We supply robot arms to machine builders, who bolt them into packing and assembly machines where people work alongside.
We need a table-mounted, six-axis collaborative robot arm for light handling.

1. Volume is 500 arms a year. The works cost should stay under 7,500 euros without the control box.
2. It carries 5 kg in any pose, with the load's centre up to 50 mm beyond the tool face on the last axis.
3. It reaches at least 750 mm from the shoulder axis to the last wrist axis, with the elbow still well bent.
4. Every axis turns at 180°/s. The elbow travels at least 150° each way from straight, the other axes at least 300° each way where the table and the arm itself leave room.
5. Repeatability is ±0.1 mm at the tool.
6. Mass is at most 24 kg, so that one fitter can lift it.
7. The foot stays within a 170 mm circle. Our customers' tables have four M8 holes and two 8 mm dowels on a 132 mm circle.
8. The tool face is ISO 9409-1-50-4-M6. Beside it we need an eight-pole M8 socket with 24 V at 0.5 A, two digital inputs, two outputs and two analogue inputs.
9. Our control box gives 48 V DC, 576 W at most, one RS-485 pair and two stop lines, through an M17 plug with six poles and earth.
10. It works indoors, in dust and splashes, to IP54. Nothing outside may catch a sleeve.
11. It must be fit for approval to ISO 10218-1. No single fault may defeat the stop, and the arm must hold its load when power fails.
12. Its state must show from all sides, and builders want their own mark on it.
13. Any joint's electronics must be exchangeable with the arm on its table.
14. The maker is a machine shop with two fitters for assembly. No single tool may cost more than 25,000 euros.

The designer's answer:

## What 5 kg at full stretch asks of each axis

Two links of 330 mm and a 90 mm wrist offset would just reach 750 mm, but with the elbow straight, where the arm can't move further along its own line. I take 390 and 385 mm. Full reach is 390 + 385 + 90 = 865 mm, and at 750 mm the elbow is still bent by about 63°.

The load's centre can lie 936 mm from the shoulder axis: 775 to wrist 1, then √(90² + 134²) = 161. My mass estimates are 4.2 kg for a large joint, 1.3 kg for a small one, 1.4 kg for the upper arm and 1.6 kg for the forearm.

| Axis | Holding torque needed | Joint rated / peak |
|---|---|---|
| Base | none from weight | 120 / 200 N m |
| Shoulder | 5 × 9.81 × 0.936 + 61 for the arm = 107 N m | 120 / 200 N m |
| Elbow | 5 × 9.81 × 0.546 + 20 = 47 N m | 120 / 200 N m |
| Wrist 1 | 5 × 9.81 × 0.161 + 1 = 9 N m | 20 / 50 N m |
| Wrist 2 | 5 × 9.81 × 0.134 = 7 N m | 20 / 50 N m |
| Wrist 3 | none with the load on its axis | 20 / 50 N m |

At the shoulder 93 N m of the peak is left for about 10 kg m², so by torque alone full speed would take roughly 0.35 s; the 576 W supply makes it somewhat longer.

## Choices that shape the arm

| Question | Chosen | Rejected, and why |
|---|---|---|
| Joint sizes | Two sizes of one build, three of each | Six large: 8.7 kg more at the wrist adds 67 N m, and 174 exceeds the shoulder's 120. A third size for the elbow would save weight, but adds another set of castings, moulds and gears; the price aim decides against it |
| Elbow | Forearm 121 mm beside the upper arm | Both in one plane: they meet long before 150° |
| Reducer | Strain wave, 100:1 | Planetary: 3 arc minutes of play is 0.8 mm at 936 mm |
| Links and housings | Sand cast | Die cast: tools over the limit. Milled: over 5 kg of block for each large housing |
| Cables | Through hollow joints | Outside: they catch sleeves |

## A joint that goes in from the cap's side

Each housing is a shell that carries the load, and the drive is a cartridge that drops into it. A large motor gives 1.65 × 100 = 165 N m before losses; at about 73% efficiency that is the rated 120. A small one gives 0.3 × 100 = 30 for 20. At 180°/s the rotor turns at 3,000 rpm.

The gear's reaction must not twist the motor carrier, because the encoder heads stand on it. A steel ring therefore holds the circular spline, and four dowels, Ø4 in a large joint, take the torque into the housing. At 200 N m each carries 200 / (4 × 0.0475) = 1,050 N, or 84 MPa in shear.

The output runs in one crossed roller bearing, 70 × 100 × 13 or 50 × 66 × 8, which takes tilt as well as thrust. Magnetic encoders read rotor and output. Two opposed heads on the output ring cancel any sway of the cable tube. One 19-bit step is 0.01 mm at 936 mm.

## Holding the load without power

A sprung pin drops between the teeth of a star on the rotor. The star slips between two linings, which spares the gear the shock: 2 × 0.33 × 210 N × 15.3 mm = 2.1 N m, or about 210 N m at the joint against 107. The solenoid sits beside the shaft and leaves its middle free for cables. The price is sag before the pin catches and slip after it; both stay open.

## One joint face throughout

Every large face has a Ø100 pilot, a pin, an O-ring and eighteen radial M3 screws under a rubber band; small ones have Ø64 and twelve M2.5. At 200 N m each M3 carries 200 / (18 × 0.05) = 222 N. The countersinks lie 0.15 mm deeper in the socket than the threads, so the screws draw the face tight.

The upper arm is Ø90 with a 6 mm wall at its waist. Its section modulus is 31,200 mm³, so 200 N m gives 6.4 MPa. Casting and stiffness set that wall, not strength.

## Pieces and how they are made

| Pieces | Material | Process | What it asks of the shape |
|---|---|---|---|
| Housings, upper arm, forearm | A356, ordered as T6 | Sand cast, machined | One core each, stock on the seats |
| Foot, tool housing, tool flange | 6061-T6 | Turned, milled | Round bodies |
| Floor plate | 5052 | Laser cut | Flat |
| Output flanges | 7075-T6 | Turned, hard anodised | Polished neck for the seal |
| Output hubs, gear rings, bearing nuts | C45 | Turned | Hubs and rings reamed with their partners |
| Clamp rings | 42CrMo4 | Turned | Rounded edges beside the flexspline |
| Carriers, end plates, encoder hubs | 6061-T6 | Turned, milled | Pilots in line |
| Heat blocks | 6061-T6 | Sawn, milled | Plain bar |
| Rotor shafts; cable tubes | Stainless 303; 304 | Turned, shafts ground | Hollow |
| Brake stars, thrust washers | Spring steel | Laser cut | Flat |
| Covers, lids, strips, badges | PC-ABS | Injection moulded | Draft, even walls |
| Joint light rings | PC | Injection moulded | Stepped edges |
| Bands, tool light ring | Silicone | Compression moulded | Simple sections |
| Gaskets | Foam | Die cut | Flat |
| Boards | FR4 | Etched, reflowed | Round |

Motors, gear sets, bearings, seals, solenoids, encoders, sockets and fasteners are bought.

## Power and data through turning joints

The bus runs from board to board. In each joint it lies loose in the cable tube and takes the turn as twist. I allow ±360°: over 126 mm in a large joint that is 2,860° a metre, over 92.6 mm in a small one 3,890. I estimate that the wires bear 2,990 and 3,950, so the margin is thin; if they fail, travel must drop to the 300° asked, which gives 2,380 and 3,240.

Each drive board takes both stop lines. One goes to the controller; the other removes the gate drivers' supply with no processor in the way. In a large joint an aluminium block leads the bridge's heat into the end plate.

## Assembly and service

The fitters build rotor, cartridge and output on the bench. The flexspline goes into the seated spline in plain view, and the wave generator enters last, turning slowly. Base and shoulder joints are first joined into one unit, the three wrist joints and the tool end into another. Everything then stacks upward from the foot; the covers, lids and floor plate go on last.

For service, a blade lifts the lid, three screws free the cover, and three pillars free the board, once its plugs are drawn and its two cable ties cut. Each lid carries a light ring round a plain badge disc that takes the builder's mark.

## Check against the brief

| Need | Verdict |
|---|---|
| Cost | Not costed, quotes needed; two joint sizes, shared faces and sand castings serve it |
| 5 kg in any pose | Met on holding torque, 107 of 120 N m; gear and bearing life to be tested. The shoulder runs warmest; its motor's heat must be worked out |
| Reach | Met, 865 mm; at 750 mm the elbow is bent by 63° |
| Speed | 180°/s by gearing; under load to be tested. The large motor's own voltage there is about 0.14 × 314 = 44 of 48 V, so its winding must be worked out first. The shoulder alone can draw 107 × 3.14 / 0.73 = 460 W plus motor losses at steady speed, so the controller slows combined moves and hard starts |
| Travel | Met in angle, ±360° and ±165°. At 150° the wrist 1 axis is still 200 mm from the shoulder's. Over a table the upper arm can sink only about 9° below level. There are no hard stops; the controller must guard the last degrees, and keep count of turns through a power cut, as the encoders repeat every 360°. Wire life to be tested |
| Repeatability | To be tested |
| Mass | Met by estimate: 20 kg planned, link estimates add up to 20.8 of 24; to be weighed |
| Foot | Met, Ø150, with the given holes |
| Tool face and socket | Met; 24 V at 0.6 A |
| Control box | Met, 48 V and 12 A |
| IP54; nothing to catch | To be tested, once the floor plate has the gasket it still lacks; met, no cable outside between foot and tool end |
| Approval, stop | Not shown. The stop needs a fault analysis to ISO 13849-1; contact forces, and the 28 mm gap where the folding forearm can trap a hand, need a risk assessment. Then to be tested |
| Load held | Met on torque. A joint can sag 90° / 100 = 0.9°, or 15 mm from the shoulder, plus slip: from full speed, 10 × 3.14² / 2 = 49 J against 210 − 107 N m is up to 27°. Open: the drives must brake before the pin drops, and the buyer must say what drop is allowed |
| State, mark | Six lid rings and one at the tool, visibility to be tested; mark met |
| Exchange of boards | Met; two cable ties to renew |
| Tool limit, two fitters | Not costed, moulds to be quoted; assembly time for 500 arms a year to be worked out and tested |

Two more trade-offs remain. The elbow is stronger and heavier than it need be. In the small joints, friction at the flexspline holds an estimated 48 N m against the 50 peak, so its spring pins must back it up; they shear at about 3 × 3.16 kN × 10.5 mm = 100 N m.

design.py (build123d, millimetres) builds the pieces and their assembly, and ends with product, the parts list, where each made piece names the folder of its shop programs. Its other words: bodies: what moves as one, the first standing still; joins: how the copies of a body hold; joints: a tree, each at 0 in the pose drawn; stops: copies that meet at the end of a range; couples: gears, screws, belts and cables; order: each copy with the way it comes from, and how far; show: about six seconds of the product at work; stands: false if it is held, hung or bolted down; mounted: what a wall, door or bench holds; yearly: how many are made in a year; spec: the ratings, loads, sizes and flows of such a product; drives: what moves each axis; tools: tool points with their payload; unit: two parts of one bought reducer or screw; harnesses: wires and cables with their ends, holds and runs, cut to length; tolerances: datums, sizes and fits that matter, by piece. Part 1 of 3:

FILE: design.py
"""Six-axis collaborative arm for 5 kg: three large and three small joints of one build, two cast links, foot and tool end."""

import functools
import math
from collections import namedtuple

from build123d import *


# ---------------------------------------------------------------- skeleton and pose
UPPER_ARM = 390  # J2 to J3
FOREARM = 385  # J3 to J4
FOREARM_DROP = 60  # from the forearm's socket face to its centre line
FOOT_H = 63
GAP = 1  # running gap between two links
UPPER_ARM_PITCH, FOREARM_PITCH, WRIST_PITCH = 39.3, 135.4, -1  # above +x
TOOL_ROLL = 7
ELBOW_RANGE, TURN_RANGE, SPEED, RATIO, PAYLOAD = 165, 360, 180, 100, 5

# ---------------------------------------------------------------- fits, all made on the shaft's diameter: play is taken off, grip is added
PILOT_PLAY, GLUE_PLAY, TUBE_PLAY, BEARING_GRIP = 0.04, 0.05, 0.02, 0.005
EDGE, LEAD_IN = 0.3, 0.5
PITCH = {2: 0.4, 2.5: 0.45, 3: 0.5, 4: 0.7, 6: 1, 8: 1.25}
CLEARANCE = {2: 2.4, 2.5: 2.9, 3: 3.4, 4: 4.5, 6: 6.6, 8: 9}
CAP_HEAD = {2: 3.8, 2.5: 4.5, 3: 5.5, 4: 7, 6: 10}

# ---------------------------------------------------------------- common to both joint sizes
SLANT = 21  # of the plane between housing and cover
GASKET_T, GASKET_GAP = 2, 1.35  # foam between housing and cover
LID_GASKET_W, LID_GASKET_T, LID_GASKET_INSET, LID_GAP = 3, 1.5, 1.6, 1  # foam between cover and lid
RIB_ANGLES = [side * a for a in (35, 50, 65, 90, 115, 150, 170) for side in (1, -1)]  # clear of the solenoid and the wires
RIB_TIP, RIB_DRAFT, RIB_REACH = 1, 0.55, 3
O_CORD, O_GROOVE, O_FROM_FLOOR = 1, (1.3, 0.8), 1.9  # groove: width, depth; it lies behind the face screws
NOSE_STEP, NOSE_L, NOSE_RAMP = 0.5, 3.5, 0.85  # the O-ring sits on a smaller nose, and passes the screw holes unsqueezed
SCREW_DRAW = 0.15  # the countersinks lie this much deeper in the socket than the threads, so the screws draw the face tight
FACE_BANDS, FOREARM_BANDS = (0.07, 0.03), (0.08, 0.035)  # position of the screw holes, place of the seating faces; the long forearm scatters more
FACE_HOLE_PLAY = 0.6  # with holes and seating faces of both pieces at their limits, the draw is 0.01 to 0.29
SHIM_T, ROTOR_LIFT = 0.3, 0.2  # shims are picked at assembly from 0.1 to 0.5, in steps of 0.05
SPIGOT_SHORT = 0.3  # a link seats on its shoulder, so its spigot stops short of the socket's floor
BEAD_W, BEAD_DEEP = 0.7, 0.6  # holds each sealing band
PIN_D, PIN_L, PIN_GRIP = 3, 8, 0.02  # clocks each joint face; pins are pressed into holes reamed small
CARRIER_ANGLES = [side * a for a in (25, 70, 115, 160) for side in (1, -1)]  # uneven: the cartridge fits one way only
RING_DOWEL_ANGLES = [side * a for a in (47.5, 137.5) for side in (1, -1)]  # between the carrier screws
CARTRIDGE_PLAY = 0.2  # the housing's bore guides the carrier's flange well before the wave generator meets the flexspline
PILLAR_ANGLES, SOLENOID_ANGLE = (60, 180, 300), 135
HOOK_ANGLES, HOOK_W, HOOK_RAMP = (0, 120, 240), 7, 35  # midway between the cover's lugs
HOOK_DRAWS = (0, 90, 270)  # each hook's flanks run the way that its slide leaves the mould
LIP_T, LIP_PLAY, LID_RIM_EXTRA = 1.2, 0.1, 1  # the lid's register, and what its rim has over the wall
PRY_NOTCH, PRY_ANGLE = (1.4, 6, 2.2), 30  # depth, width and height over the seam; its halves mark how the lid goes on
SPLINE_HOLES, NUT_SLOTS = 16, 4
STAR_TEETH, STAR_TOOTH_ANGLE, STAR_ROOT_R, STAR_TIP_R = 4, 40, 2, 0.2  # wide gaps and keen tips catch the plunger at full speed
NUT_PITCH, NUT_RELIEF = 1, 1.5
BEARING_PROUD = 0.6  # the output bearing stands out of its seat, so that its nut can't reach the housing's step
CUP_BOSS_T, CUP_PILOT, CLAMP_RING_T, CLAMP_RING_R = 3, 1.5, 2, 0.5
SOLENOID_SUNK, SOLENOID_EAR, SOLENOID_CORNER, SOLENOID_SCREW = 1.8, 1, 2.5, (2, 4)
PLUNGER_STROKE, ARMATURE_L, STAR_GAP, LINING_T = 3.5, 3, 0.7, 0.5
GUIDE_PLAY, GUIDE_SUNK, POCKET_PLAY = 0.2, 0.5, 0.1  # the plunger's slot has more play than the solenoid's pocket
HEAT_BLOCK, HEAT_BLOCK_Y, HEAT_SCREW, HEAT_SCREW_AT, HEAT_SCREW_SEAT = (25, 10), 36.2, (2.5, 12), (7, 35), 7  # under the large bridge
HEAT_PAD_T, HEAT_PAD_GAP = 1.5, 1.2
TUBE_PROUD, BUSH_GRIP, BUSH_MOUTH = 4.5, 0.14, 1.4  # the cable tube over the board; grip and mouth radius of the bushes in its ends
CODE_RING_T, READ_GAP, HEAD_SIZE = 1.5, 0.5, (5, 5, 2.5)
# Both encoder hubs slide on their seats: each is set to the read gap with a gauge on the pillars, and locked by two set screws
MOTOR_HUB_SCREW, MOTOR_HUB_ANGLES, OUTPUT_HUB_SCREW, OUTPUT_HUB_ANGLES = (2, 4), (90, 270), (2, 2), (135, 225)
BOARD_T, TIE_SLOT, TIE_INSET, TIE_ANGLE, BUS_Y = 1.6, (3.6, 1.4), 2.5, 100, -3  # the bus is tied to the board's flat, and to its rim
PEGS = {"Micro-Fit row": [(3, 0.35, 0)], "Nano-Fit": [(1.7, 3.7, -5), (1.7, 3.7, 5)]}  # of a lying socket: diameter, before and beside its middle


class LARGE:
    """Base, shoulder and elbow. z runs from the housing's output face to the cap, x toward the branch."""

    name = "Large"
    belly_r, belly_z, barrel_arc = 61, 53, 390
    branch_d, branch_z, branch_x, blend = 110, 60, 74, 7
    split_z, cap_step, seam_z, top_z, wall = 96, 1.5, 124, 131, 2.4
    light_ring = (66, 78)
    strip_w, strip_t, strip_corner, strip_sunk = 34, 1.5, 8, 1.5
    band_w, band_t = 10.5, 1  # wide enough to cover the screw heads under it on every face
    # Everything below lies inside
    spigot_d, socket_deep, throat_d, pin_pcd = 100, 11.5, 86, 92
    face_screws, face_screw, face_screw_at = 18, (3, 10), 6
    bore_d, web_d, window = 104, 112, (40, 48, 97)  # window: width, from z, to z
    nut_d, nut_slot, seal = 102, (6, 2), (80, 95, 5)
    roller, roller_z, roller_land = (70, 100, 13), 9, (82, 88)
    hub_z, hub_bore, hub_collar = -1, 66, 3
    cup_z, cup_d, cup_boss, cup_pcd, cup_screws, cup_screw = 6, 62.5, 43, 32, 8, (6, 20)
    dowel_pcd, dowels, dowel = 36, 4, (4, 16)
    spline_d, spline_z, gear_top, spline_pilot, spline_pcd, spline_screw = 85, 30, 40, 68, 75, (4, 14)
    gear_ring_t, ring_dowel = 4.5, (4, 10)
    spline_screws, cam_hub, cam_z, cam_bore = 16, 36, 23, 28
    cam_key, cam_nut = (3, 8, 1.8), (1.5, 42, 7)  # key: side, length, depth of its seat; nut: pitch, diameter, height
    v_ring = (4, 6)  # height of its section, fitted width
    carrier_d, carrier_top, carrier_flange, carrier_pcd, carrier_screw = 87, 83, 3.5, 95, (4, 16)
    ball, ball_land, front_z, rear_z = (30, 42, 7), 33.8, 43, 77.5
    stator_d, rotor_d, rotor_bore, stack_z, stack, winding = 76, 47, 33, 53, 23, (68, 4)
    lead_slot, lead_angle = 10, 14
    plate_top, spring_t, spring_free = 87, 1, 2.5
    star_z, star_t, star_bore, star_root, star_d, circlip = 88.3, 2, 25, 38, 50, (23.9, 1.2)
    lining_d, washer_t, shaft_flats = 36, 1, 23.5
    disc_spring, disc_fitted = (36, 25.4, 0.55, 1.4), 0.75  # diameter, bore, thickness, free height; it is fitted on the level part of its curve
    solenoid, solenoid_x, plunger_d, ear_angle = (18, 12, 9), 31, 5, 13
    tube_d, tube_bore = 20, 16
    code_z, motor_code, output_code = 100.5, (42, 54), (25, 37)
    pillar_pcd, pillar_m, pillar_af = 81.5, 3, 5.5
    board_d, board_flat = 93, 41
    cover_hole, hook = 90, (1, 0.45)  # hook: thickness, barb
    rated, peak, clutch_newtons = 120, 200, 210
    board_amps, watts, brake_watts, outlet_amps = 12, 500, 3, 7
    # Kind, middle and turn of each plug; unturned, one that lies flat looks along +y. J1: bus toward the branch, J2: bus toward the tube, J3: motor, J4: brake, J5: fused outlet
    plugs = {"J1": ("Nano-Fit", (11.5, -22), 270), "J2": ("Nano-Fit", (-27.5, -18), 0), "J3": ("MR30", (22.5, 14), 270), "J4": ("PH", (-38, 14), 90), "J5": ("PHD", (-26, 8), 0)}
    motor_wire, motor_amps, bundle_d, arch_z = "AWG16", 11.8, 4.6, 124


class SMALL:
    """The three wrist joints."""

    name = "Small"
    belly_r, belly_z, barrel_arc = 40.5, 41, 280
    branch_d, branch_z, branch_x, blend = 72, 37, 52, 5
    split_z, cap_step, seam_z, top_z, wall = 65.5, 1, 86.3, 92.7, 2.2
    light_ring = (42, 51)
    strip_w, strip_t, strip_corner = 22, 1.1, 6
    strip_sunk = 0  # the strip rises flush with the barrel at the output face, to leave a wall over the nut's thread
    band_w, band_t = 9, 0.8  # wide enough to cover the screw heads under it on every face
    # Everything below lies inside
    spigot_d, socket_deep, throat_d, pin_pcd = 64, 10.5, 51, 56.5
    face_screws, face_screw, face_screw_at = 12, (2.5, 8), 5
    bore_d, web_d, window = 70, 77, (28, 32, 61)
    nut_d, nut_slot, seal = 68, (5, 1.2), (55, 63, 4)
    roller, roller_z, roller_land = (50, 66, 8), 7, (56.5, 59.5)
    hub_z, hub_bore, hub_collar = -2, 45, 2
    cup_z, cup_d, cup_boss, cup_pcd, cup_screws, cup_screw = 1, 42.5, 27, 19, 6, (4, 14)
    dowel_pcd, dowels, dowel = 21, 3, (3, 10)
    spline_d, spline_z, gear_top, spline_pilot, spline_pcd, spline_screw = 60, 21, 27.5, 48, 54, (3, 10)
    gear_ring_t, ring_dowel = 4, (2.5, 8)
    spline_screws, cam_hub, cam_z, cam_bore = 8, 21, 14.5, 15
    cam_key, cam_nut = (2, 6, 1.1), (1, 25, 5)
    v_ring = (3, 4.5)
    carrier_d, carrier_top, carrier_flange, carrier_pcd, carrier_screw = 59, 53, 2.5, 64.6, (2.5, 12)
    ball, ball_land, front_z, rear_z = (17, 26, 5), 19.9, 30.5, 49.5
    stator_d, rotor_d, rotor_bore, stack_z, stack, winding = 50, 30, 19.5, 38, 10, (46, 3)
    lead_slot, lead_angle = 7, 14
    plate_top, spring_t, spring_free = 56.5, 0.8, 1.5
    star_z, star_t, star_bore, star_root, star_d, circlip = 57.3, 1.5, 14, 23, 34, (13.4, 1)
    lining_d, washer_t, shaft_flats = 20, 0.6, 13
    disc_spring, disc_fitted = (20, 14.3, 0.3, 0.8), 0.45
    solenoid, solenoid_x, plunger_d, ear_angle = (12, 9, 7), 21.5, 3, 16
    tube_d, tube_bore = 10, 7
    code_z, motor_code, output_code = 68, (30, 40), (15, 25)
    pillar_pcd, pillar_m, pillar_af = 54.5, 2.5, 4
    board_d, board_flat = 62, 27
    cover_hole, hook = 61, (0.9, 0.4)
    rated, peak, clutch_newtons = 20, 50, 70
    board_amps, watts, brake_watts, outlet_amps = 3, 100, 1.5, 1
    plugs = {"J1": ("PHD", (4.5, -14.5), 270), "J2": ("PHD", (-15.5, -4), 0), "J3": ("Micro-Fit row", (14, 10.5), 270), "J4": ("PH", (-24.5, 9), 90), "J5": ("GH", (-21, -13), 0)}
    motor_wire, motor_amps, bundle_d, arch_z = "AWG20", 2.7, 4, 87


# ---------------------------------------------------------------- links
WAIST_D, UPPER_ARM_WALL, UPPER_ARM_BORE = 90, 6, 82
TUBE_LENGTH = UPPER_ARM - 2 * LARGE.branch_x
FOREARM_END = FOREARM - SMALL.branch_x
FOREARM_BORE = 50
# Oval sections that fan round the elbow: x and z of the inner edge, x and z of the outer edge, half the width, wall.
FOREARM_ROWS = [
    (55, -LARGE.band_w, -55, -LARGE.band_w, 55, 13),
    (55, -12, -55, -27, 55, 13),
    (55.5, -14, -52, -47, 54, 8),
    (56, -16, -43, -68, 52.5, 6),
    (57.5, -18, -27, -87, 50.5, 6),
    (60, -19.5, -5, -98, 48, 6),
    (65, -21, 20, -101, 45, 6),
    (74, -22, 48, -100, 41.5, 6),
    (94, -23, 82, -98, 38.5, 6),
    (128, -24.5, 124, -95.5, 35.5, 6),
    (172, -26.5, 172, -93.5, 33.5, 6),
    (223, -27, 223, -93, 33, 6),
    (277, -26.5, 277, -93.5, 33.5, 7),
    (FOREARM_END, -24, FOREARM_END, -96, 36, 11.5),
]

# ---------------------------------------------------------------- foot
FOOT_D, FOOT_RIM, FOOT_RIM_R, FLARE_D, FLARE_TOP, FLARE_R = 150, 14, 1.2, 147, 50, 46
BOLT_PCD, BOLT_ANGLES, BOLT_POCKET = 132, (45, 135, 225, 315), 14  # four M8 on 132
FOOT_DOWEL = 8
BOND_Z = 7.5  # tapped bonding point in the rim
FOOT_ROOM_D, FOOT_LEDGE_D, FOOT_LEDGE_Z = 98, 60, 43
FLOOR_D, FLOOR_T, FLOOR_SUNK, FLOOR_PCD, FLOOR_SCREW = 118, 2, 4.5, 107, (3, 8)
INLET_Z, INLET_Y, INLET_THREAD, INLET_SEAT = 31, 54.5, (20, 1.5), 27  # supply socket at the back
EARTH_X, EARTH_SCREW, EARTH_LUG = 38, (4, 8), 0.8
TIE_MOUNT = (13, 13, 3.5)  # opposite the earth screw

# ---------------------------------------------------------------- tool end, z from the output face of J6
TOOL_SPLIT, TOOL_FACE = -32, -47
TOOL_RING, TOOL_RING_W, TOOL_RING_FREE = (68, 74), 4.4, 5.2  # the ring is soft, and seals the flange to the housing
TOOL_BORE, TOOL_POCKET, TOOL_FLOOR, TOOL_LIP = 46, 42, -37.5, 2
TOOL_SCREW, TOOL_SCREW_PCD, TOOL_SCREW_Z, TOOL_SCREW_ANGLES = (4, 20), 55, -19, (22.5, 112.5, 202.5, 295)
LIGHT_WAY = (6, 3)  # four channels from the lamps to the ring
ISO_SPIGOT, ISO_SPIGOT_H, ISO_PCD, ISO_RECESS, ISO_DEEP, ISO_M = 63, 8, 50, 31.5, 6.2, 6  # ISO 9409-1-50-4-M6
PORT_Z, PORT_ANGLE, PORT_FLAT, PORT_FLAT_H, PORT_THREAD = -25, 270, 35, 12, (8, 0.5)
BUTTON_ANGLE, BUTTON_THREAD = 90, (8, 0.75)  # opposite the socket
TOOL_BOARD_D, TOOL_BOARD_PCD, TOOL_BOARD_ANGLES = 41, 35.4, (45, 155, 305)
TOOL_BOARD_SCREW, TOOL_SPACER = (2, 8), (2.2, 4, 3)  # spacer: bore, diameter, length
TIE_POST = (2, 4, 12, 8, 5)  # a pillar that stands for the board's first screw; the bus is tied to it
TOOL_PLUGS = (2, 3), (0, -8), (-6, 11)  # bus, tool socket, teach button

# ---------------------------------------------------------------- nets of the plugs, from pin 1
PHASES, BRAKE, TEACH = ["U", "V", "W"], ["BRAKE_48V", "BRAKE"], ["TEACH", "GND"]
SUPPLY, DATA, ENABLES = ["+48V", "GND"], ["RS485_A", "RS485_B"], ["ENABLE_A", "ENABLE_B"]
OUTLET = "OUT_48V"  # behind its own fuse, for the thinner wires to the wrist and to the tool
BUS_COLUMNS = [SUPPLY, SUPPLY, SUPPLY, DATA, ENABLES]
BUS = {"Nano-Fit": [net for row in zip(*BUS_COLUMNS) for net in row], "PHD": [net for column in BUS_COLUMNS for net in column], "GH": SUPPLY + DATA}
INLET_POLES = SUPPLY + DATA + ENABLES
TOOL_PORT = ["AI0", "AI1", "DI0", "DI1", "+24V", "DO0", "DO1", "GND"]

UP = (Align.CENTER, Align.CENTER, Align.MIN)
DOWN = (Align.CENTER, Align.CENTER, Align.MAX)


# ================================================================ sketch and hole helpers
def polar(r, angle, z=0):
    return Vector(r * math.cos(math.radians(angle)), r * math.sin(math.radians(angle)), z)


def spaced(count, first=0):
    return [first + k * 360 / count for k in range(count)]


def circle_of(pcd, z, angles, facing=1):
    """Places on a bolt circle; their z axes look out of the work."""
    return [Plane(polar(pcd / 2, a, z), polar(1, a), (0, 0, facing)).location for a in angles]


def round_about(d, z, angles):
    """Places on a cylinder, looking outward."""
    return [Plane(polar(d / 2, a, z), (0, 0, 1), polar(1, a)).location for a in angles]


def contours(outside, inside):
    """Corners (diameter, z, chamfer, radius of the arc that leads to it or rounds its chamfer), both lists from low z to high, as two runs of (r, z, radius)."""
    loop, runs = [*outside, *inside[::-1]], ([], [])
    spots = [Vector(c[0] / 2, c[1]) for c in loop]
    for k, corner in enumerate(loop):
        cut, arc = (*corner, 0, 0)[2:4]
        ends = [spots[k] + (spots[n % len(loop)] - spots[k]).normalized() * cut for n in (k - 1, k + 1)] if cut else [spots[k]]
        runs[k >= len(outside)].extend((p.X, p.Y, arc * (p is ends[-1])) for p in ends)
    return runs[0], runs[1][::-1]


def half_section(outside, inside=None):
    """The sketch that a round piece is revolved from; solid if no inside is given."""
    outer, inner = contours(outside, inside or [(0, outside[0][1]), (0, outside[-1][1])])
    loop = outer + inner[::-1]
    with BuildSketch(Plane.YZ) as sketch:
        with BuildLine():
            for a, b in zip(loop, loop[1:] + loop[:1]):
                RadiusArc(a[:2], b[:2], b[2]) if b[2] else Line(a[:2], b[:2])
        make_face()
    return sketch.sketch


def ring_section(bore, d, z, height, edge=0):
    return half_section([(d, z, edge), (d, z + height, edge)], [(bore, z, edge), (bore, z + height, edge)])


Holes = namedtuple("Holes", "what places d deep thread pitch thread_deep sink reamed flat", defaults=(0, 0, 0, 0, False, False))


def tapped(what, places, m, deep, through=False, pitch=None):
    pitch = pitch or PITCH[m]
    return Holes(what, places, m - pitch, deep if through else deep + 3 * pitch, m, pitch, deep)


def drill(*patterns):
    """Cuts patterns of holes in the part that is being built."""
    for holes in patterns:
        with Locations(*holes.places):
            Cylinder(holes.d / 2, holes.deep, align=DOWN, mode=Mode.SUBTRACT)
            if holes.thread:
                Cylinder(holes.thread / 2, holes.thread_deep, align=DOWN, mode=Mode.SUBTRACT)
            if holes.sink:
                with Locations((0, 0, 0.1)):
                    Cone(1, holes.sink / 2 + 0.1, holes.sink / 2 - 0.9, align=DOWN, mode=Mode.SUBTRACT)


# ================================================================ joint faces: pilot, pin and radial screws under a band
# A face is a plane in the socket's mouth; its z points into the socket and its x to the pin.
OUTPUT_FACE = Plane((0, 0, -GAP), (1, 0, 0), (0, 0, -1))
FOOT_FACE = Plane((0, 0, FOOT_H), (1, 0, 0), (0, 0, -1))
ELBOW_FACE = Plane((0, 0, 0), (0, 1, 0), (0, 0, -1))
WRIST_FACE = Plane((FOREARM_END, 0, -FOREARM_DROP), (0, 1, 0), (1, 0, 0))
TUBE_FACES = [Plane((0, 0, 0), (1, 0, 0), (0, 0, -1)), Plane((0, 0, TUBE_LENGTH), (-1, 0, 0), (0, 0, 1))]


def branch_face(j):
    return Plane((j.branch_x, 0, j.branch_z), (0, 1, 0), (-1, 0, 0))


def band_seat(j):
    return j.branch_d - 2 * j.band_t


def nose_d(j):
    return j.spigot_d - 2 * NOSE_STEP


def socket_wall(j):
    """From the mouth inward: the pilot, a ramp, and the bore in which the O-ring seals."""
    step = j.socket_deep - NOSE_L
    return [(j.spigot_d + 2 * LEAD_IN, 0), (j.spigot_d, LEAD_IN), (j.spigot_d, step), (nose_d(j), step + NOSE_RAMP), (nose_d(j), j.socket_deep)]


def spigot_wall(j, end):
    """From the end of the pilot to that of the nose."""
    step, nose = j.socket_deep - NOSE_L - 0.1, nose_d(j) - PILOT_PLAY
    return [(j.spigot_d - PILOT_PLAY, step), (nose, step + NOSE_STEP), (nose, end, EDGE)]


def downward(corners, mouth):
    """A face's corners in a piece whose z runs against the face's."""
    return [(d, mouth - deep, *rest) for d, deep, *rest in corners[::-1]]


def face_screw_places(j, face, d, draw=SCREW_DRAW):
    return [face.location * p for p in round_about(d, j.face_screw_at - draw, spaced(j.face_screws, 180 / j.face_screws))]


def socket_holes(j, face):
    m = j.face_screw[0]
    return [
        Holes("pin hole", [face.location * circle_of(j.pin_pcd, j.socket_deep, [0], -1)[0]], PIN_D + 0.2, PIN_L / 2 + 1),
        Holes("face screws", face_screw_places(j, face, band_seat(j), 0), m + FACE_HOLE_PLAY, (band_seat(j) - j.spigot_d) / 2 + 1, sink=2.24 * m + 0.2),
    ]


def spigot_holes(j, face, bore=0):
    """bore: of a hollow link, whose threads run through the wall."""
    m, length = j.face_screw
    deep = (j.spigot_d - bore) / 2 + 1 if bore else length - (band_seat(j) - j.spigot_d) / 2 + 1.2
    end = j.socket_deep - SPIGOT_SHORT * bool(bore)
    return [
        Holes("pin hole", [face.location * circle_of(j.pin_pcd, end, [0])[0]], PIN_D - PIN_GRIP, PIN_L / 2 + 0.5, reamed=True),
        tapped("face screws", face_screw_places(j, face, j.spigot_d), m, deep, through=bool(bore)),
    ]


def o_groove(j):
    """Root diameter, and both flanks from the mouth."""
    (wide, deep), middle = O_GROOVE, j.socket_deep - O_FROM_FLOOR
    return nose_d(j) - 2 * deep, middle - wide / 2, middle + wide / 2


def cut_o_groove(j, face):
    root, start, _ = o_groove(j)
    revolve(face * ring_section(root, j.spigot_d + 1, start, O_GROOVE[0]), Axis(face.origin, face.z_dir), mode=Mode.SUBTRACT)


def make_o_ring(j):
    with BuildPart() as ring:
        Torus((nose_d(j) - O_CORD) / 2, O_CORD / 2)
    return ring.part


def bead_groove(j):
    """Root diameter, and both flanks from the mouth."""
    return band_seat(j) - 2 * BEAD_DEEP, j.band_w - BEAD_W, j.band_w


def cut_bead_groove(j, face):
    root, start, _ = bead_groove(j)
    revolve(face * ring_section(root, band_seat(j) + 1, start, BEAD_W), Axis(face.origin, face.z_dir), mode=Mode.SUBTRACT)


def make_band(j):
    """Its bead snaps into a groove at the end of the seat."""
    seat, (root, start, _) = band_seat(j), bead_groove(j)
    with BuildPart() as band:
        revolve(half_section([(j.branch_d, 0.1), (j.branch_d, j.band_w)], [(seat, 0.1), (seat, start), (root, start), (root, j.band_w)]))
    return band.part


# ================================================================ housing, strip and cap
def barrel_r(j, z):
    return j.belly_r - j.barrel_arc + math.sqrt(j.barrel_arc**2 - (z - j.belly_z) ** 2)


def barrel_section(j, z0, z1, less=0):
    return half_section([(2 * (barrel_r(j, z0) - less), z0), (2 * (barrel_r(j, z1) - less), z1, 0, -j.barrel_arc)])


def slant(j, above=0):
    """The plane on which the cover meets the housing."""
    return Plane((0, 0, j.split_z), Vector(1, 0, 0).rotate(Axis.Y, -SLANT), Vector(0, 0, 1).rotate(Axis.Y, -SLANT)).offset(above)


@functools.cache
def saddle(j):
    """The branch from its band inward: lofted from a circle to the line where it flows into the barrel."""
    r, start = j.branch_d / 2, j.branch_x - j.band_w

    def on_barrel(rho, a):
        return math.sqrt((barrel_r(j, j.branch_z + rho * math.cos(a)) - 0.15) ** 2 - (rho * math.sin(a)) ** 2)

    def point(t, a):
        wide = r + j.blend * math.cos(a) ** 2 + 0.8 * (j.belly_r - r) * math.sin(a) ** 2
        lean, waist = (on_barrel(wide - 0.01, a) - on_barrel(wide, a)) / 0.01, r + 0.15 * (wide - r)
        poles = [(start, r), (on_barrel(wide, a) + lean * (wide - waist), waist), (on_barrel(wide, a), wide)]
        x, rho = (sum(w * p[i] for w, p in zip(((1 - t) ** 2, 2 * t * (1 - t), t * t), poles)) for i in (0, 1))
        return Vector(x, rho * math.sin(a), j.branch_z + rho * math.cos(a))

    def loop(points):
        return Wire([Edge.make_spline(points, periodic=True, parameters=list(range(len(points) + 1)))])

    turns = [math.radians(a) for a in spaced(48, 180)]
    rings = [loop([point(k / 6, a) for a in turns]) for k in range(7)]
    root = loop([Vector(2, 0.9 * p.Y, j.branch_z + 0.9 * (p.Z - j.branch_z)) for p in (point(1, a) for a in turns)])
    return Solid(Shell([Face(rings[0]), *Shell.make_loft(rings).faces(), *Shell.make_loft([rings[-1], root], True).faces(), Face(root)])).fix()


def strip_outline(j, play=0):
    """Seen from the side opposite the branch: straight, and flared at both ends round the corners of the silver panels."""
    half, corner = j.strip_w / 2, j.strip_corner
    top = j.split_z - math.tan(math.radians(SLANT)) * math.sqrt(j.belly_r**2 - (half + corner) ** 2)
    with BuildSketch(Plane.YZ) as sketch:
        with Locations((0, top / 2)):
            Rectangle(2 * (half + 0.7 * corner - play), top + 10)
        with Locations((half + 20, top / 2 - 0.2), (-half - 20, top / 2 - 0.2)):
            RectangleRounded(40 + 2 * play, top - 2 + 2 * play, corner + play, mode=Mode.SUBTRACT)
    return sketch.sketch


def strip_section(j, under=0):
    """The strip's face, or the floor under it: strip_sunk below the barrel at the output face, and level with the cover at its rim."""
    rim = j.split_z - math.tan(math.radians(SLANT)) * j.belly_r
    low, high = ((2 * (barrel_r(j, z) - under - j.strip_sunk - (j.cap_step - j.strip_sunk) * z / rim), z) for z in (-12, j.top_z))
    return half_section([low, (*high, 0, -j.barrel_arc)])


@functools.cache
def housing_skin(j):
    """Barrel, branch and the strip's recess, running on past both end faces."""
    with BuildPart() as recess:
        extrude(strip_outline(j), -j.belly_r - 1)
        revolve(strip_section(j, j.strip_t), mode=Mode.SUBTRACT)
    with BuildPart() as skin:
        revolve(barrel_section(j, -12, j.top_z))
        add(saddle(j))
        add(recess.part, mode=Mode.SUBTRACT)
    return skin.part


@functools.cache
def branch_room(j):
    """The cored pocket in the branch, and the window through which the wires reach the cap."""
    wide, low, high = j.window
    with BuildPart() as room:
        with BuildSketch(branch_face(j)):
            Circle(j.throat_d / 2)
        extrude(amount=j.branch_x - 0.4 * j.web_d)
        Cylinder(j.web_d / 2, j.top_z, align=UP, rotation=(0, 0, 90), mode=Mode.SUBTRACT)
        with BuildSketch(Plane.YZ), Locations((0, (low + high) / 2)):
            RectangleRounded(wide, high - low, wide / 4)
        extrude(amount=j.branch_x)
    return room.part


def nut_relief(j):
    """Both flanks of the relief behind the bearing nut's thread."""
    step = j.roller_z + BEARING_PROUD
    return step - NUT_RELIEF, step


def housing_bore(j):
    (relief, step), shoulder, clear = nut_relief(j), j.roller_z + j.roller[2], j.roller_land[1] + 2
    return [
        (j.nut_d, 0), (j.nut_d, relief), (j.nut_d + 0.3, relief), (j.nut_d + 0.3, step),
        (j.roller[1], step, EDGE), (j.roller[1], shoulder), (clear, shoulder), (clear, j.spline_z - 1),
        (j.spline_d, j.spline_z - 1), (j.spline_d, j.gear_top, EDGE), (j.bore_d, j.gear_top), (j.bore_d, j.top_z),
    ]


def socket_rim(j):
    """The band's seat and the socket, from the mouth inward."""
    return [(band_seat(j), 0), (band_seat(j), j.band_w)], socket_wall(j)


def housing_holes(j):
    (m, length), (dowel, long) = j.carrier_screw, j.ring_dowel
    return [
        tapped("carrier screws", circle_of(j.carrier_pcd, j.gear_top, CARRIER_ANGLES), m, length - j.carrier_flange - j.gear_ring_t + 1.2),
        Holes("gear ring dowels", ring_dowel_places(j, j.gear_top), dowel, long - j.gear_ring_t + 1, reamed=True),
        *socket_holes(j, branch_face(j)),
    ]


def add_socket(j, face):
    seat, socket = socket_rim(j)
    axis = Axis(face.origin, face.z_dir)
    revolve(face * half_section(seat), axis)
    revolve(face * half_section(socket), axis, mode=Mode.SUBTRACT)
    cut_bead_groove(j, face)


def make_housing(j):
    with BuildPart() as housing:
        add(housing_skin(j))
        split(bisect_by=Plane.XY, keep=Keep.TOP)
        split(bisect_by=slant(j), keep=Keep.BOTTOM)
        add_socket(j, branch_face(j))
        add(branch_room(j), mode=Mode.SUBTRACT)
        revolve(half_section(housing_bore(j)), mode=Mode.SUBTRACT)
        drill(*housing_holes(j))
    return housing.part


def make_strip(j):
    with BuildPart() as strip:
        extrude(strip_outline(j, 0.3), -j.belly_r - 1)
        revolve(strip_section(j), mode=Mode.INTERSECT)
        revolve(strip_section(j, j.strip_t), mode=Mode.SUBTRACT)
        split(bisect_by=Plane.XY, keep=Keep.TOP)
        split(bisect_by=slant(j), keep=Keep.BOTTOM)
    return strip.part


def cap_r(j, z):
    return barrel_r(j, z) - j.cap_step


def gasket_ovals(j):
    """Centre, long and short half axis of the gasket's outer and inner edge, on the slanted plane."""
    stretch, rise = 1 / math.cos(math.radians(SLANT)), math.tan(math.radians(SLANT)) * cap_r(j, j.split_z)
    high, low = cap_r(j, j.split_z + rise), cap_r(j, j.split_z - rise)
    return [((high - low) / 2 * stretch, (high + low) / 2 * stretch, cap_r(j, j.split_z)), (0, j.bore_d / 2 * stretch, j.bore_d / 2)]


def make_gasket(j):
    with BuildPart() as gasket:
        with BuildSketch():
            for (x, long, short), mode in zip(gasket_ovals(j), (Mode.ADD, Mode.SUBTRACT)):
                with Locations((x, 0)):
                    Ellipse(long, short, mode=mode)
        extrude(amount=GASKET_T)
    return gasket.part


def lug_w(j):
    return 3 * j.pillar_m


def cover_openings(j):
    """The service opening in the cover's top, with three lugs for its screws."""
    lug = lug_w(j)
    with BuildSketch(Plane.XY.offset(j.seam_z - j.wall)) as sketch:
        Circle(j.cover_hole / 2)
        with Locations(*circle_of(j.pillar_pcd + lug, 0, PILLAR_ANGLES)):
            SlotOverall(2 * lug, lug, mode=Mode.SUBTRACT)
        with Locations(*circle_of(j.pillar_pcd, 0, PILLAR_ANGLES)):
            Circle(CLEARANCE[j.pillar_m] / 2 + 0.1)
    return sketch.sketch


def cover_room(j):
    with BuildSketch(Plane.YZ) as sketch:
        add(Plane.YZ.to_local_coords(barrel_section(j, j.belly_z, j.seam_z - j.wall, j.cap_step + j.wall)))
        fillet(sketch.vertices().group_by(Axis.Y)[-1].sort_by(Axis.X)[-1], 1)
    return sketch.sketch


@functools.cache
def cover_ribs(j):
    """Their tips centre the cover in the housing's bore, so that a knock on the cap doesn't reach the board's pillars."""
    inner, register, deck = j.board_d / 2 + 0.5, j.bore_d / 2 - 0.1, j.seam_z - j.wall / 2
    with BuildPart() as ribs:
        for angle in RIB_ANGLES:
            rim = j.split_z + math.tan(math.radians(SLANT)) * polar(register, angle).X
            with BuildSketch(Plane.XY.offset(rim - RIB_REACH)), PolarLocations(inner + 0.5, 1, angle):
                Rectangle(j.belly_r - inner, RIB_TIP, align=(Align.MIN, Align.CENTER))
            extrude(amount=deck - rim + RIB_REACH, taper=-RIB_DRAFT)
            with Locations(circle_of(2 * register, rim - RIB_REACH, [angle])[0] * Rot(0, 45, 0)):
                Box(1.4, 3, 1.4, mode=Mode.SUBTRACT)  # lead-in
        revolve(barrel_section(j, j.belly_z, deck, j.cap_step + j.wall / 2), mode=Mode.INTERSECT)
        with BuildPart(mode=Mode.SUBTRACT):
            revolve(ring_section(2 * register, 2 * j.branch_x, j.belly_z, j.top_z))
            split(bisect_by=slant(j, GASKET_GAP), keep=Keep.BOTTOM)
    return ribs.part


def make_cover(j):
    with BuildPart() as cover:
        revolve(barrel_section(j, j.belly_z, j.seam_z, j.cap_step))
        revolve(cover_room(j), mode=Mode.SUBTRACT)
        split(bisect_by=slant(j, GASKET_GAP), keep=Keep.TOP)
        add(cover_ribs(j))
        extrude(cover_openings(j), j.wall, mode=Mode.SUBTRACT)
        add(pry_notch(j), mode=Mode.SUBTRACT)
    return cover.part


def lid_rim(j):
    """Radius and height."""
    return cap_r(j, j.seam_z + LID_GAP), j.seam_z + LID_GAP


def pry_notch(j):
    """Takes a screwdriver's blade, and ends short of the gasket."""
    deep, wide, high = PRY_NOTCH
    with BuildPart() as notch, Locations(*circle_of(2 * lid_rim(j)[0], j.seam_z + LID_GAP / 2, [PRY_ANGLE])):
        Box(2 * deep, wide, high)
    return notch.part


def lid_gasket_radii(j):
    outer = lid_rim(j)[0] - LID_GASKET_INSET
    return outer, outer - LID_GASKET_W


def make_lid_gasket(j):
    outer, inner = lid_gasket_radii(j)
    with BuildPart() as gasket:
        with BuildSketch():
            Circle(outer)
            Circle(inner, mode=Mode.SUBTRACT)
        extrude(amount=LID_GASKET_T)
    return gasket.part


def crown_section(j, less=0):
    """The lid's outline: flat in the middle, and falling to the seam in a quarter oval."""
    flat, (rim, low) = j.light_ring[1] / 2 + 2.5, lid_rim(j)
    rim -= less + LID_RIM_EXTRA * bool(less)
    with BuildSketch(Plane.YZ) as sketch:
        with BuildLine():
            edge = Bezier((rim, low), (rim - 0.5, j.top_z - less), (flat, j.top_z - less), weights=[1, 0.8, 1])
            Polyline(edge @ 1, (0, j.top_z - less), (0, low), edge @ 0)
        make_face()
    return sketch.sketch


def lid_hooks(j):
    """Springy hooks that catch under the cover's top; their ramps let go when a blade lifts the lid."""
    (thick, barb), r, catch = j.hook, j.cover_hole / 2 - 0.05, j.seam_z - j.wall
    ramp = barb * math.tan(math.radians(HOOK_RAMP))
    with BuildPart() as hooks:
        with BuildSketch(Plane.YZ):
            Polygon((r - thick - 0.15, j.top_z - j.wall + 0.2), (r - thick, catch - 2.2), (r - 0.2, catch - 2.2), (r + barb, catch - 0.7), (r + barb, catch - ramp),
                    (r, catch), (r, j.seam_z), (r + barb + 0.1, j.seam_z), (r + barb + 0.2, j.top_z - j.wall + 0.2), align=None)
        revolve()
        with BuildSketch(Plane.XY.offset(catch - 3)):
            for angle, draw in zip(HOOK_ANGLES, HOOK_DRAWS):
                with Locations(polar(r, angle)):
                    Rectangle(2 * HOOK_W, polar(HOOK_W, angle - draw).X, rotation=draw)
        extrude(amount=j.top_z - catch + 3, taper=-1, mode=Mode.INTERSECT)
    return hooks.part


def lid_lip(j):
    """Enters the cover's opening and takes side blows off the hooks. Its flared gaps key the lid on the cover's lugs."""
    d, low, top = j.cover_hole - 2 * LIP_PLAY, j.seam_z - j.wall, j.top_z - j.wall + 0.2
    key, free = lug_w(j) / 2 + 0.2, HOOK_W / 2 + 2.2
    gaps = {PILLAR_ANGLES: [(key + 1.5, low), (key, low + 1.5), (key - 0.15, top)], HOOK_ANGLES: [(free + 0.2, low), (free, top)]}
    with BuildPart() as lip:
        revolve(half_section([(d - 0.1, low, EDGE), (d + 0.15, top)], [(d - 2 * LIP_T, low), (d - 2 * LIP_T - 0.25, top)]))
        for angles, flank in gaps.items():
            with BuildSketch(*[Plane((0, 0, 0), polar(1, a + 90), polar(1, a)) for a in angles]):
                Polygon(*flank, *[(-y, z) for y, z in flank[::-1]], align=None)
            extrude(amount=j.belly_r, mode=Mode.SUBTRACT)
    return lip.part


LAP = 1.5  # of the light ring under lid and badge


def lapped(j, d, way, play=0):
    """A stepped edge through the lid's wall, with draft; way: +1 if the step lies outside d."""
    low, mid = j.top_z - j.wall, j.top_z - j.wall / 2
    return [(d + way * (2 * LAP + 7 * play + 0.1), low), (d + way * (2 * LAP + 7 * play), mid), (d + way * (play + 0.1), mid), (d + way * play, j.top_z)]


def make_lid(j):
    with BuildPart() as lid:
        revolve(crown_section(j))
        revolve(crown_section(j, j.wall), mode=Mode.SUBTRACT)
        revolve(half_section(lapped(j, j.light_ring[1], 1, 0.15)), mode=Mode.SUBTRACT)
        add(lid_hooks(j))
        add(lid_lip(j))
        add(pry_notch(j), mode=Mode.SUBTRACT)
    return lid.part


def make_light_ring(j):
    with BuildPart() as ring:
        revolve(half_section(lapped(j, j.light_ring[1], 1), lapped(j, j.light_ring[0], -1)))
    return ring.part


def make_badge(j):
    with BuildPart() as badge:
        revolve(half_section(lapped(j, j.light_ring[0], -1, 0.15)))
    return badge.part


# ================================================================ output side
def tube_end(j):
    return j.tube_d - 1


def flange_bottom(j):
    return -GAP - j.socket_deep


def output_flange_profile(j):
    d, low, rim, neck = j.spigot_d - PILOT_PLAY, flange_bottom(j), -GAP - 0.5, j.roller_z - SHIM_T
    outside = [*downward(spigot_wall(j, j.socket_deep), -GAP), (d, rim, EDGE), (j.seal[0], rim), (j.seal[0], neck, LEAD_IN)]
    return outside, [(tube_end(j), low, EDGE), (tube_end(j), j.hub_z, EDGE), (j.roller[0], j.hub_z), (j.roller[0], neck, EDGE)]


def cup_screw_places(j, z):
    return circle_of(j.cup_pcd, z, spaced(j.cup_screws))


def dowel_places(j, z, facing=1):
    """Between the screws. The dowels carry the peak torque from the flexspline through the hub to the flange, should the faces slip.
    They are spring pins: they have no play, yet give to the scatter of the flexspline's holes, so its pilot alone centres it."""
    return circle_of(j.dowel_pcd, z, spaced(j.dowels, 180 / j.cup_screws), facing)


def output_flange_holes(j):
    low = flange_bottom(j)
    return [
        tapped("flexspline screws", circle_of(j.cup_pcd, low, spaced(j.cup_screws), -1), j.cup_screw[0], j.hub_z - low, through=True),
        Holes("dowels", dowel_places(j, low, -1), j.dowel[0] - PIN_GRIP, j.hub_z - low + 1, reamed=True),
        *spigot_holes(j, OUTPUT_FACE),
    ]


def make_output_flange(j):
    with BuildPart() as flange:
        revolve(half_section(*output_flange_profile(j)))
        cut_o_groove(j, OUTPUT_FACE)
        drill(*output_flange_holes(j))
    return flange.part


def output_hub_profile(j):
    """A recess in its floor centres the flexspline's boss on the output bearing."""
    d, collar, under, floor = j.roller[0] - 0.02, j.roller_land[0] - 1, j.roller_z + j.roller[2], j.cup_z + CUP_PILOT
    outside = [(d, j.hub_z, LEAD_IN), (d, under), (collar, under, EDGE), (collar, under + j.hub_collar, EDGE)]
    inside = [
        (j.tube_d + 1, j.hub_z, EDGE), (j.tube_d + 1, j.cup_z, EDGE), (j.cup_boss, j.cup_z), (j.cup_boss, floor, EDGE),
        (j.hub_bore, floor), (j.hub_bore, under + j.hub_collar, LEAD_IN),
    ]
    return outside, inside


def output_hub_holes(j):
    deep = j.cup_z - j.hub_z + 1
    return [
        Holes("flexspline screws", circle_of(j.cup_pcd, j.hub_z, spaced(j.cup_screws), -1), CLEARANCE[j.cup_screw[0]], deep),
        Holes("dowels", dowel_places(j, j.hub_z, -1), j.dowel[0], deep, reamed=True),
    ]


def make_output_hub(j):
    with BuildPart() as hub:
        revolve(half_section(*output_hub_profile(j)))
        drill(*output_hub_holes(j))
    return hub.part


def seal_top(j):
    return j.roller_z - 1.5


def bearing_nut_profile(j):
    head, slot = j.nut_d - 1.6, j.nut_slot[1]
    outside = [(head, 0), (head, slot), (j.nut_d, slot + 0.8), (j.nut_d, j.roller_z, 0.8)]
    return outside, [(j.seal[1], 0, EDGE), (j.seal[1], seal_top(j)), (j.roller_land[1] + 1, seal_top(j)), (j.roller_land[1] + 1, j.roller_z, EDGE)]


def make_bearing_nut(j):
    with BuildPart() as nut:
        revolve(half_section(*bearing_nut_profile(j)))
        with PolarLocations(j.seal[1] / 2, NUT_SLOTS):
            Box(10, *j.nut_slot, align=UP, mode=Mode.SUBTRACT)
    return nut.part


def clamp_ring_profile(j):
    """It stays inside the flexspline's boss, and both edges are rounded, so that it can't touch the flexing diaphragm."""
    d, bore, r = j.cup_boss - 0.2, j.tube_d + 1, CLAMP_RING_R
    return [(d, 0, r, -r), (d, CLAMP_RING_T, r, -r)], [(bore, 0, EDGE), (bore, CLAMP_RING_T, EDGE)]


def clamp_ring_holes(j):
    return Holes("flexspline screws", cup_screw_places(j, CLAMP_RING_T), CLEARANCE[j.cup_screw[0]], CLAMP_RING_T + 0.5)


def make_clamp_ring(j):
    with BuildPart() as ring:
        revolve(half_section(*clamp_ring_profile(j)))
        drill(clamp_ring_holes(j))
    return ring.part


def board_z(j):
    return j.code_z + CODE_RING_T + READ_GAP + HEAD_SIZE[2]


def tube_top(j):
    return board_z(j) + BOARD_T + TUBE_PROUD


def cable_tube_profile(j):
    low, top, step = flange_bottom(j) + 3, tube_top(j), j.code_z - 2.5
    end = tube_end(j) - TUBE_PLAY  # the foot is bonded into the flange in a centring jig
    outside = [(end, low, EDGE), (end, j.hub_z), (j.tube_d, j.hub_z), (j.tube_d, step), (end, step), (end, top, EDGE)]
    return outside, [(j.tube_bore, low, EDGE), (j.tube_bore, top, EDGE)]


def make_cable_tube(j):
    with BuildPart() as tube:
        revolve(half_section(*cable_tube_profile(j)))
    return tube.part


def output_code_boss(j):
    return tube_end(j) + 2 * OUTPUT_HUB_SCREW[1]


def output_code_hub_profile(j):
    """The ring's spigot ends below the ring's face, and the boss above it stands 1 or more inside the read heads."""
    (bore, d), boss, spigot, top = j.output_code, output_code_boss(j), j.code_z + 1.2, j.code_z + 4.6
    outside = [(d, j.code_z - 1, EDGE), (d, j.code_z), (bore - GLUE_PLAY, j.code_z), (bore - GLUE_PLAY, spigot, EDGE), (boss, spigot), (boss, top, EDGE)]
    return outside, [(tube_end(j), j.code_z - 1, EDGE), (tube_end(j), top, EDGE)]


def output_code_hub_holes(j):
    m, length = OUTPUT_HUB_SCREW
    return tapped("set screws", round_about(output_code_boss(j), j.code_z + 2.7, OUTPUT_HUB_ANGLES), m, length + 0.5, through=True)


def make_output_code_hub(j):
    with BuildPart() as hub:
        revolve(half_section(*output_code_hub_profile(j)))
        drill(output_code_hub_holes(j))
    return hub.part


# ================================================================ gear ring
def gear_ring_top(j):
    return j.gear_top + j.gear_ring_t


def gear_ring_profile(j):
    """It holds the circular spline in the housing. Its one bore centres the spline from below and the motor carrier from above."""
    d, top = j.bore_d - 0.6, gear_ring_top(j)
    return [(d, j.gear_top, LEAD_IN), (d, top, EDGE)], [(j.spline_pilot, j.gear_top, EDGE), (j.spline_pilot, top, LEAD_IN)]


def ring_dowel_places(j, z, facing=1):
    """These dowels take the gear's reaction into the housing, so the carrier and the read heads on it feel only the motor's torque."""
    return circle_of(j.carrier_pcd, z, RING_DOWEL_ANGLES, facing)


def gear_ring_holes(j):
    top, thick = gear_ring_top(j), j.gear_ring_t
    return [
        tapped("circular spline screws", circle_of(j.spline_pcd, top, spaced(j.spline_screws)), j.spline_screw[0], thick, through=True),
        Holes("carrier screws", circle_of(j.carrier_pcd, top, CARRIER_ANGLES), CLEARANCE[j.carrier_screw[0]], thick + 0.1),
        Holes("dowels", ring_dowel_places(j, top), j.ring_dowel[0] - PIN_GRIP, thick + 1, reamed=True),
    ]


def make_gear_ring(j):
    with BuildPart() as ring:
        revolve(half_section(*gear_ring_profile(j)))
        drill(*gear_ring_holes(j))
    return ring.part


# ================================================================ drive cartridge
def carrier_deck(j):
    return gear_ring_top(j) + j.carrier_flange


def carrier_profile(j):
    flange, deck, floor, room = j.bore_d - CARTRIDGE_PLAY, carrier_deck(j), j.stack_z - j.winding[1] - 0.7, j.winding[0] + 1
    pilot, low, under = j.spline_pilot - 0.02, j.gear_top + 1.5, gear_ring_top(j)
    outside = [(pilot, low, EDGE), (pilot, under), (flange, under, LEAD_IN), (flange, deck, EDGE), (j.carrier_d, deck), (j.carrier_d, j.carrier_top, EDGE)]
    inside = [
        (j.ball[1] - 3, low, EDGE), (j.ball[1] - 3, j.front_z),
        (j.ball[1], j.front_z), (j.ball[1], floor, EDGE), (room, floor), (room, j.stack_z), (j.stator_d, j.stack_z), (j.stator_d, j.carrier_top, EDGE),
    ]
    return outside, inside


PILLAR_STUD = 10  # the male end of the lower pillars


def carrier_holes(j):
    return [
        Holes("carrier screws", circle_of(j.carrier_pcd, gear_ring_top(j), CARRIER_ANGLES, -1), CLEARANCE[j.carrier_screw[0]], j.carrier_flange + 1),
        tapped("pillars", circle_of(j.pillar_pcd, j.carrier_top, PILLAR_ANGLES), j.pillar_m, PILLAR_STUD - (j.plate_top - j.carrier_top) + 1),
    ]


def lead_slot_z(j):
    return j.stack_z + j.stack - 1


def make_carrier(j):
    with BuildPart() as carrier:
        revolve(half_section(*carrier_profile(j)))
        with Locations(*circle_of(j.stator_d, lead_slot_z(j), [j.lead_angle])):
            Box(16, j.lead_slot, 12, align=UP, mode=Mode.SUBTRACT)  # way out for the motor leads
        drill(*carrier_holes(j))
    return carrier.part


def plunger_axis(j):
    return Plane((0, 0, j.plate_top - SOLENOID_SUNK + j.solenoid[2] / 2), z_dir=polar(1, SOLENOID_ANGLE))


def guide_ring(j):
    """Bore, diameter and top of the collar round the brake star. The plunger runs through a slot in it, whose flanks take the star's blow."""
    return j.star_d + 2 * STAR_GAP, 2 * j.solenoid_x - 0.6, plunger_axis(j).origin.Z + j.plunger_d / 2 + 1.5

def end_plate_profile(j):
    boss, pilot, floor = j.ball[1] + 4, j.stator_d - PILOT_PLAY, j.rear_z + j.ball[2] + j.spring_t
    bore, d, top = guide_ring(j)
    outside = [
        (boss, j.rear_z, EDGE), (boss, j.carrier_top - 1.5), (pilot, j.carrier_top - 1.5, EDGE), (pilot, j.carrier_top),
        (j.carrier_d, j.carrier_top, EDGE), (j.carrier_d, j.plate_top, EDGE), (d, j.plate_top), (d, top, EDGE),
    ]
    return outside, [(j.ball[1], j.rear_z, EDGE), (j.ball[1], floor), (j.ball[1] - 5, floor), (j.ball[1] - 5, j.plate_top, EDGE), (bore, j.plate_top), (bore, top, EDGE)]


def ear_places(j, z):
    return circle_of(j.pillar_pcd, z, (SOLENOID_ANGLE - j.ear_angle, SOLENOID_ANGLE + j.ear_angle))


def heat_screw_places(z):
    x, y = HEAT_SCREW_AT
    return [Pos(side * x, y, z) for side in (1, -1)]


def end_plate_holes(j):
    thick = j.plate_top - j.carrier_top
    holes = [
        Holes("pillars", circle_of(j.pillar_pcd, j.plate_top, PILLAR_ANGLES), j.pillar_m + 0.2, thick + 0.5),
        tapped("solenoid screws", ear_places(j, j.plate_top), SOLENOID_SCREW[0], thick, through=True),
    ]
    if j is LARGE:
        holes.append(tapped("heat block", heat_screw_places(j.plate_top), HEAT_SCREW[0], thick + 1.5, through=True))
    return holes


def solenoid_pocket(j):
    """Inner end, width and corner radius of the pocket, which is open to the rim."""
    return j.solenoid_x - 0.2, j.solenoid[1] + POCKET_PLAY, SOLENOID_CORNER


def guide_slot(j):
    """Inner end and width of the plunger's slot. It is open upward and cut in one set-up with the pocket, so the solenoid alone sets the plunger's axis."""
    wide = j.plunger_d + GUIDE_PLAY
    return j.star_d / 2 - wide / 2, wide


def make_end_plate(j):
    (start, wide, corner), (tip, slot) = solenoid_pocket(j), guide_slot(j)
    with BuildPart() as plate:
        revolve(half_section(*end_plate_profile(j)))
        with BuildSketch(Plane.XY.offset(j.plate_top)), PolarLocations(start + 15, 1, SOLENOID_ANGLE):
            RectangleRounded(30, wide, corner)
        extrude(amount=-SOLENOID_SUNK, mode=Mode.SUBTRACT)
        with BuildSketch(Plane.XY.offset(j.plate_top - GUIDE_SUNK)), PolarLocations(tip + 15, 1, SOLENOID_ANGLE):
            SlotOverall(30, slot)
        extrude(amount=j.solenoid[2], mode=Mode.SUBTRACT)
        drill(*end_plate_holes(j))
    return plate.part


def heat_block_top():
    return board_z(LARGE) - HEAT_PAD_GAP


def heat_block_holes():
    m, high = HEAT_SCREW[0], heat_block_top() - LARGE.plate_top
    return [
        Holes("screws", [place * Rot(180, 0, 0) for place in heat_screw_places(LARGE.plate_top)], CLEARANCE[m], HEAT_SCREW_SEAT + 0.5),
        Holes("counterbores", heat_screw_places(heat_block_top()), CAP_HEAD[m] + 0.5, high - HEAT_SCREW_SEAT, flat=True),
    ]


def make_heat_block():
    """Takes the heat of a large joint's bridge from the pad under the board into the end plate; it stands on heat-sink paste."""
    with BuildPart() as block:
        with BuildSketch(Plane.XY.offset(LARGE.plate_top)), Locations((0, HEAT_BLOCK_Y)):
            Rectangle(*HEAT_BLOCK)
        extrude(amount=heat_block_top() - LARGE.plate_top)
        drill(*heat_block_holes())
    return block.part


def lining_levels(j):
    return j.star_z - LINING_T, j.star_z + j.star_t


def washer_levels(j):
    """The slip clutch, from the shaft's shoulder up: keyed washer, lining, star, lining, keyed washer, disc spring, shim, circlip."""
    under, over = lining_levels(j)
    return under - j.washer_t, over + LINING_T


def brake_shim_z(j):
    return washer_levels(j)[1] + j.washer_t + j.disc_fitted


def circlip_z(j):
    return brake_shim_z(j) + SHIM_T


def circlip_groove(j):
    """Diameter, lower flank and width; the circlip bears on the upper flank."""
    return j.circlip[0], circlip_z(j) - 0.1, j.circlip[1] + 0.1


def shaft_top(j):
    return j.code_z - 2.3


def rotor_shaft_profile(j, stock=0):
    """stock: left on the bearing seats for grinding."""
    cam, seat, rotor, star = j.cam_bore - 0.02, j.ball[0] + BEARING_GRIP + stock, j.rotor_bore - GLUE_PLAY, j.star_bore - PILOT_PLAY
    front, collar, clutch = j.front_z + j.ball[2], j.stack_z - 0.5, washer_levels(j)[0]
    outside = [
        (cam, j.cam_z, LEAD_IN), (cam, j.gear_top), (seat, j.gear_top, EDGE), (seat, front), (rotor, front), (rotor, collar - 1.2),
        (j.rotor_bore + 4, collar - 1.2), (j.rotor_bore + 4, collar), (rotor, collar), (rotor, j.rear_z, EDGE), (seat, j.rear_z),
        (seat, clutch, EDGE), (star, clutch), (star, shaft_top(j), EDGE),
    ]
    return outside, [(j.tube_d + 1, j.cam_z, EDGE), (j.tube_d + 1, shaft_top(j), EDGE)]


def key_seat(j):
    """The middle of its floor; x runs along the shaft. The key drives the wave generator, and a nut clamps that on the shaft's shoulder."""
    _, long, deep = j.cam_key
    return Plane((j.cam_bore / 2 - deep, 0, j.gear_top - 0.5 - long / 2), (0, 0, 1), (1, 0, 0))


def make_rotor_shaft(j):
    (root, low, wide), (side, long, _) = circlip_groove(j), j.cam_key
    with BuildPart() as shaft:
        revolve(half_section(*rotor_shaft_profile(j)))
        revolve(ring_section(root, j.star_bore + 1, low, wide), mode=Mode.SUBTRACT)
        with Locations(*circle_of(j.shaft_flats + 4, washer_levels(j)[0], MOTOR_HUB_ANGLES)):
            Box(4, j.star_bore, j.star_bore, align=UP, mode=Mode.SUBTRACT)
        with BuildSketch(key_seat(j)):
            SlotOverall(long, side)
        extrude(amount=side, mode=Mode.SUBTRACT)
    return shaft.part


def make_brake_star(j):
    """Each flank lies along the plunger as it meets it, so the star can't lift the plunger out."""
    root, tip, half = j.star_root / 2, j.star_d / 2, STAR_TOOTH_ANGLE / 2
    apex = j.plunger_d / 2 / math.sin(math.radians(half))
    with BuildPart() as star:
        with BuildSketch() as sketch:
            Circle(root)
            with PolarLocations(apex, STAR_TEETH, SOLENOID_ANGLE + 180 / STAR_TEETH):
                Polygon((0, 0), polar(tip, -half), polar(tip, half), align=None)
            Circle(tip, mode=Mode.INTERSECT)
            for r, corner in ((root, STAR_ROOT_R), (tip, STAR_TIP_R)):
                fillet([v for v in sketch.vertices() if abs(Vector(v).length - r) < 0.01], corner)
            Circle(j.star_bore / 2 + 0.1, mode=Mode.SUBTRACT)
        extrude(amount=j.star_t)
    return star.part


def make_thrust_washer(j):
    """Keyed on the shaft's two flats, so that nothing slips but the linings."""
    with BuildSketch() as hole:
        Circle(j.star_bore / 2 + 0.1)
        Rectangle(j.shaft_flats + 0.2, j.lining_d, rotation=MOTOR_HUB_ANGLES[0], mode=Mode.INTERSECT)
    with BuildPart() as washer:
        with BuildSketch():
            Circle(j.lining_d / 2)
            add(hole.sketch, mode=Mode.SUBTRACT)
        extrude(amount=j.washer_t)
    return washer.part


def motor_code_hub_profile(j):
    (bore, d), low, floor, top = j.motor_code, j.code_z - 6, j.code_z - 2, j.code_z + 1
    outside = [(bore + 1, low, EDGE), (bore + 1, floor), (d, floor, EDGE), (d, j.code_z), (bore - GLUE_PLAY, j.code_z), (bore - GLUE_PLAY, top, EDGE)]
    return outside, [(j.star_bore, low, EDGE), (j.star_bore, floor, EDGE), (bore - 3, floor), (bore - 3, top)]


def motor_hub_screw_places(j, d):
    return round_about(d, j.code_z - 4, MOTOR_HUB_ANGLES)


def motor_code_hub_holes(j):
    (m, length), boss = MOTOR_HUB_SCREW, j.motor_code[0] + 1
    threaded = j.star_bore + 2 * length
    return [
        Holes("way for the key", motor_hub_screw_places(j, boss), CLEARANCE[m], (boss - threaded) / 2),
        tapped("set screws", motor_hub_screw_places(j, threaded), m, length + 0.5, through=True),
    ]


def make_motor_code_hub(j):
    with BuildPart() as hub:
        revolve(half_section(*motor_code_hub_profile(j)))
        drill(*motor_code_hub_holes(j))
    return hub.part


def make_drive_board(j, pegs=True):
    with BuildPart() as board:
        with BuildSketch():
            Circle(j.board_d / 2)
            split(bisect_by=Plane.YZ.offset(j.board_flat), keep=Keep.BOTTOM)
            with PolarLocations(j.board_d / 2, 1, SOLENOID_ANGLE):
                Circle(4.5, mode=Mode.SUBTRACT)  # the solenoid's leads
            Circle(j.tube_d / 2 + 2.5, mode=Mode.SUBTRACT)  # passes the bus plug when the board is changed
            with Locations(*circle_of(j.pillar_pcd, 0, PILLAR_ANGLES)):
                Circle(j.pillar_m / 2 + 0.1, mode=Mode.SUBTRACT)
            with Locations(Pos(j.board_flat - TIE_INSET, BUS_Y), *circle_of(j.board_d - 2 * TIE_INSET, 0, [TIE_ANGLE])):
                SlotOverall(*TIE_SLOT, rotation=90, mode=Mode.SUBTRACT)
            for kind, middle, turn in j.plugs.values() if pegs else ():
                for d, ahead, aside in PEGS.get(kind, ()):
                    with Locations(Vector(middle) + polar(ahead, turn + 90) + polar(aside, turn)):
                        Circle(d / 2, mode=Mode.SUBTRACT)
        extrude(amount=BOARD_T)
    return board.part


def head_places(j):
    """One read head over the motor's code ring, and two opposite each other over the output's: their mean is blind to the tube's sway."""
    return [Pos(side * sum(code) / 4, 0, board_z(j)) for code, side in ((j.motor_code, 1), (j.output_code, 1), (j.output_code, -1))]


# ================================================================ bought parts of a joint
def make_ring(bore, d, z, height, edge=0):
    """Shims, spacers, linings and the magnet rings of motors and encoders."""
    with BuildPart() as ring:
        revolve(ring_section(bore, d, z, height, edge))
    return ring.part


def output_shim(j):
    """Bore and diameter. It sets the clamp on the output bearing's inner ring when hub and flange have met."""
    return j.roller[0], j.seal[0] - 1


def rotor_shim(j):
    """Bore and diameter. It sets how far the gear's thrust can lift the rotor before the wave washer lies flat."""
    return j.ball[1] - 5, j.ball[1] - 0.5


def brake_shim(j):
    """Bore and diameter. It is picked to bring the disc spring within 0.05 of its fitted height; each clutch's slip torque is then measured."""
    return j.star_bore, j.lining_d


def make_heat_pad():
    with BuildPart() as pad:
        Box(*HEAT_BLOCK, HEAT_PAD_T, align=UP)
    return pad.part
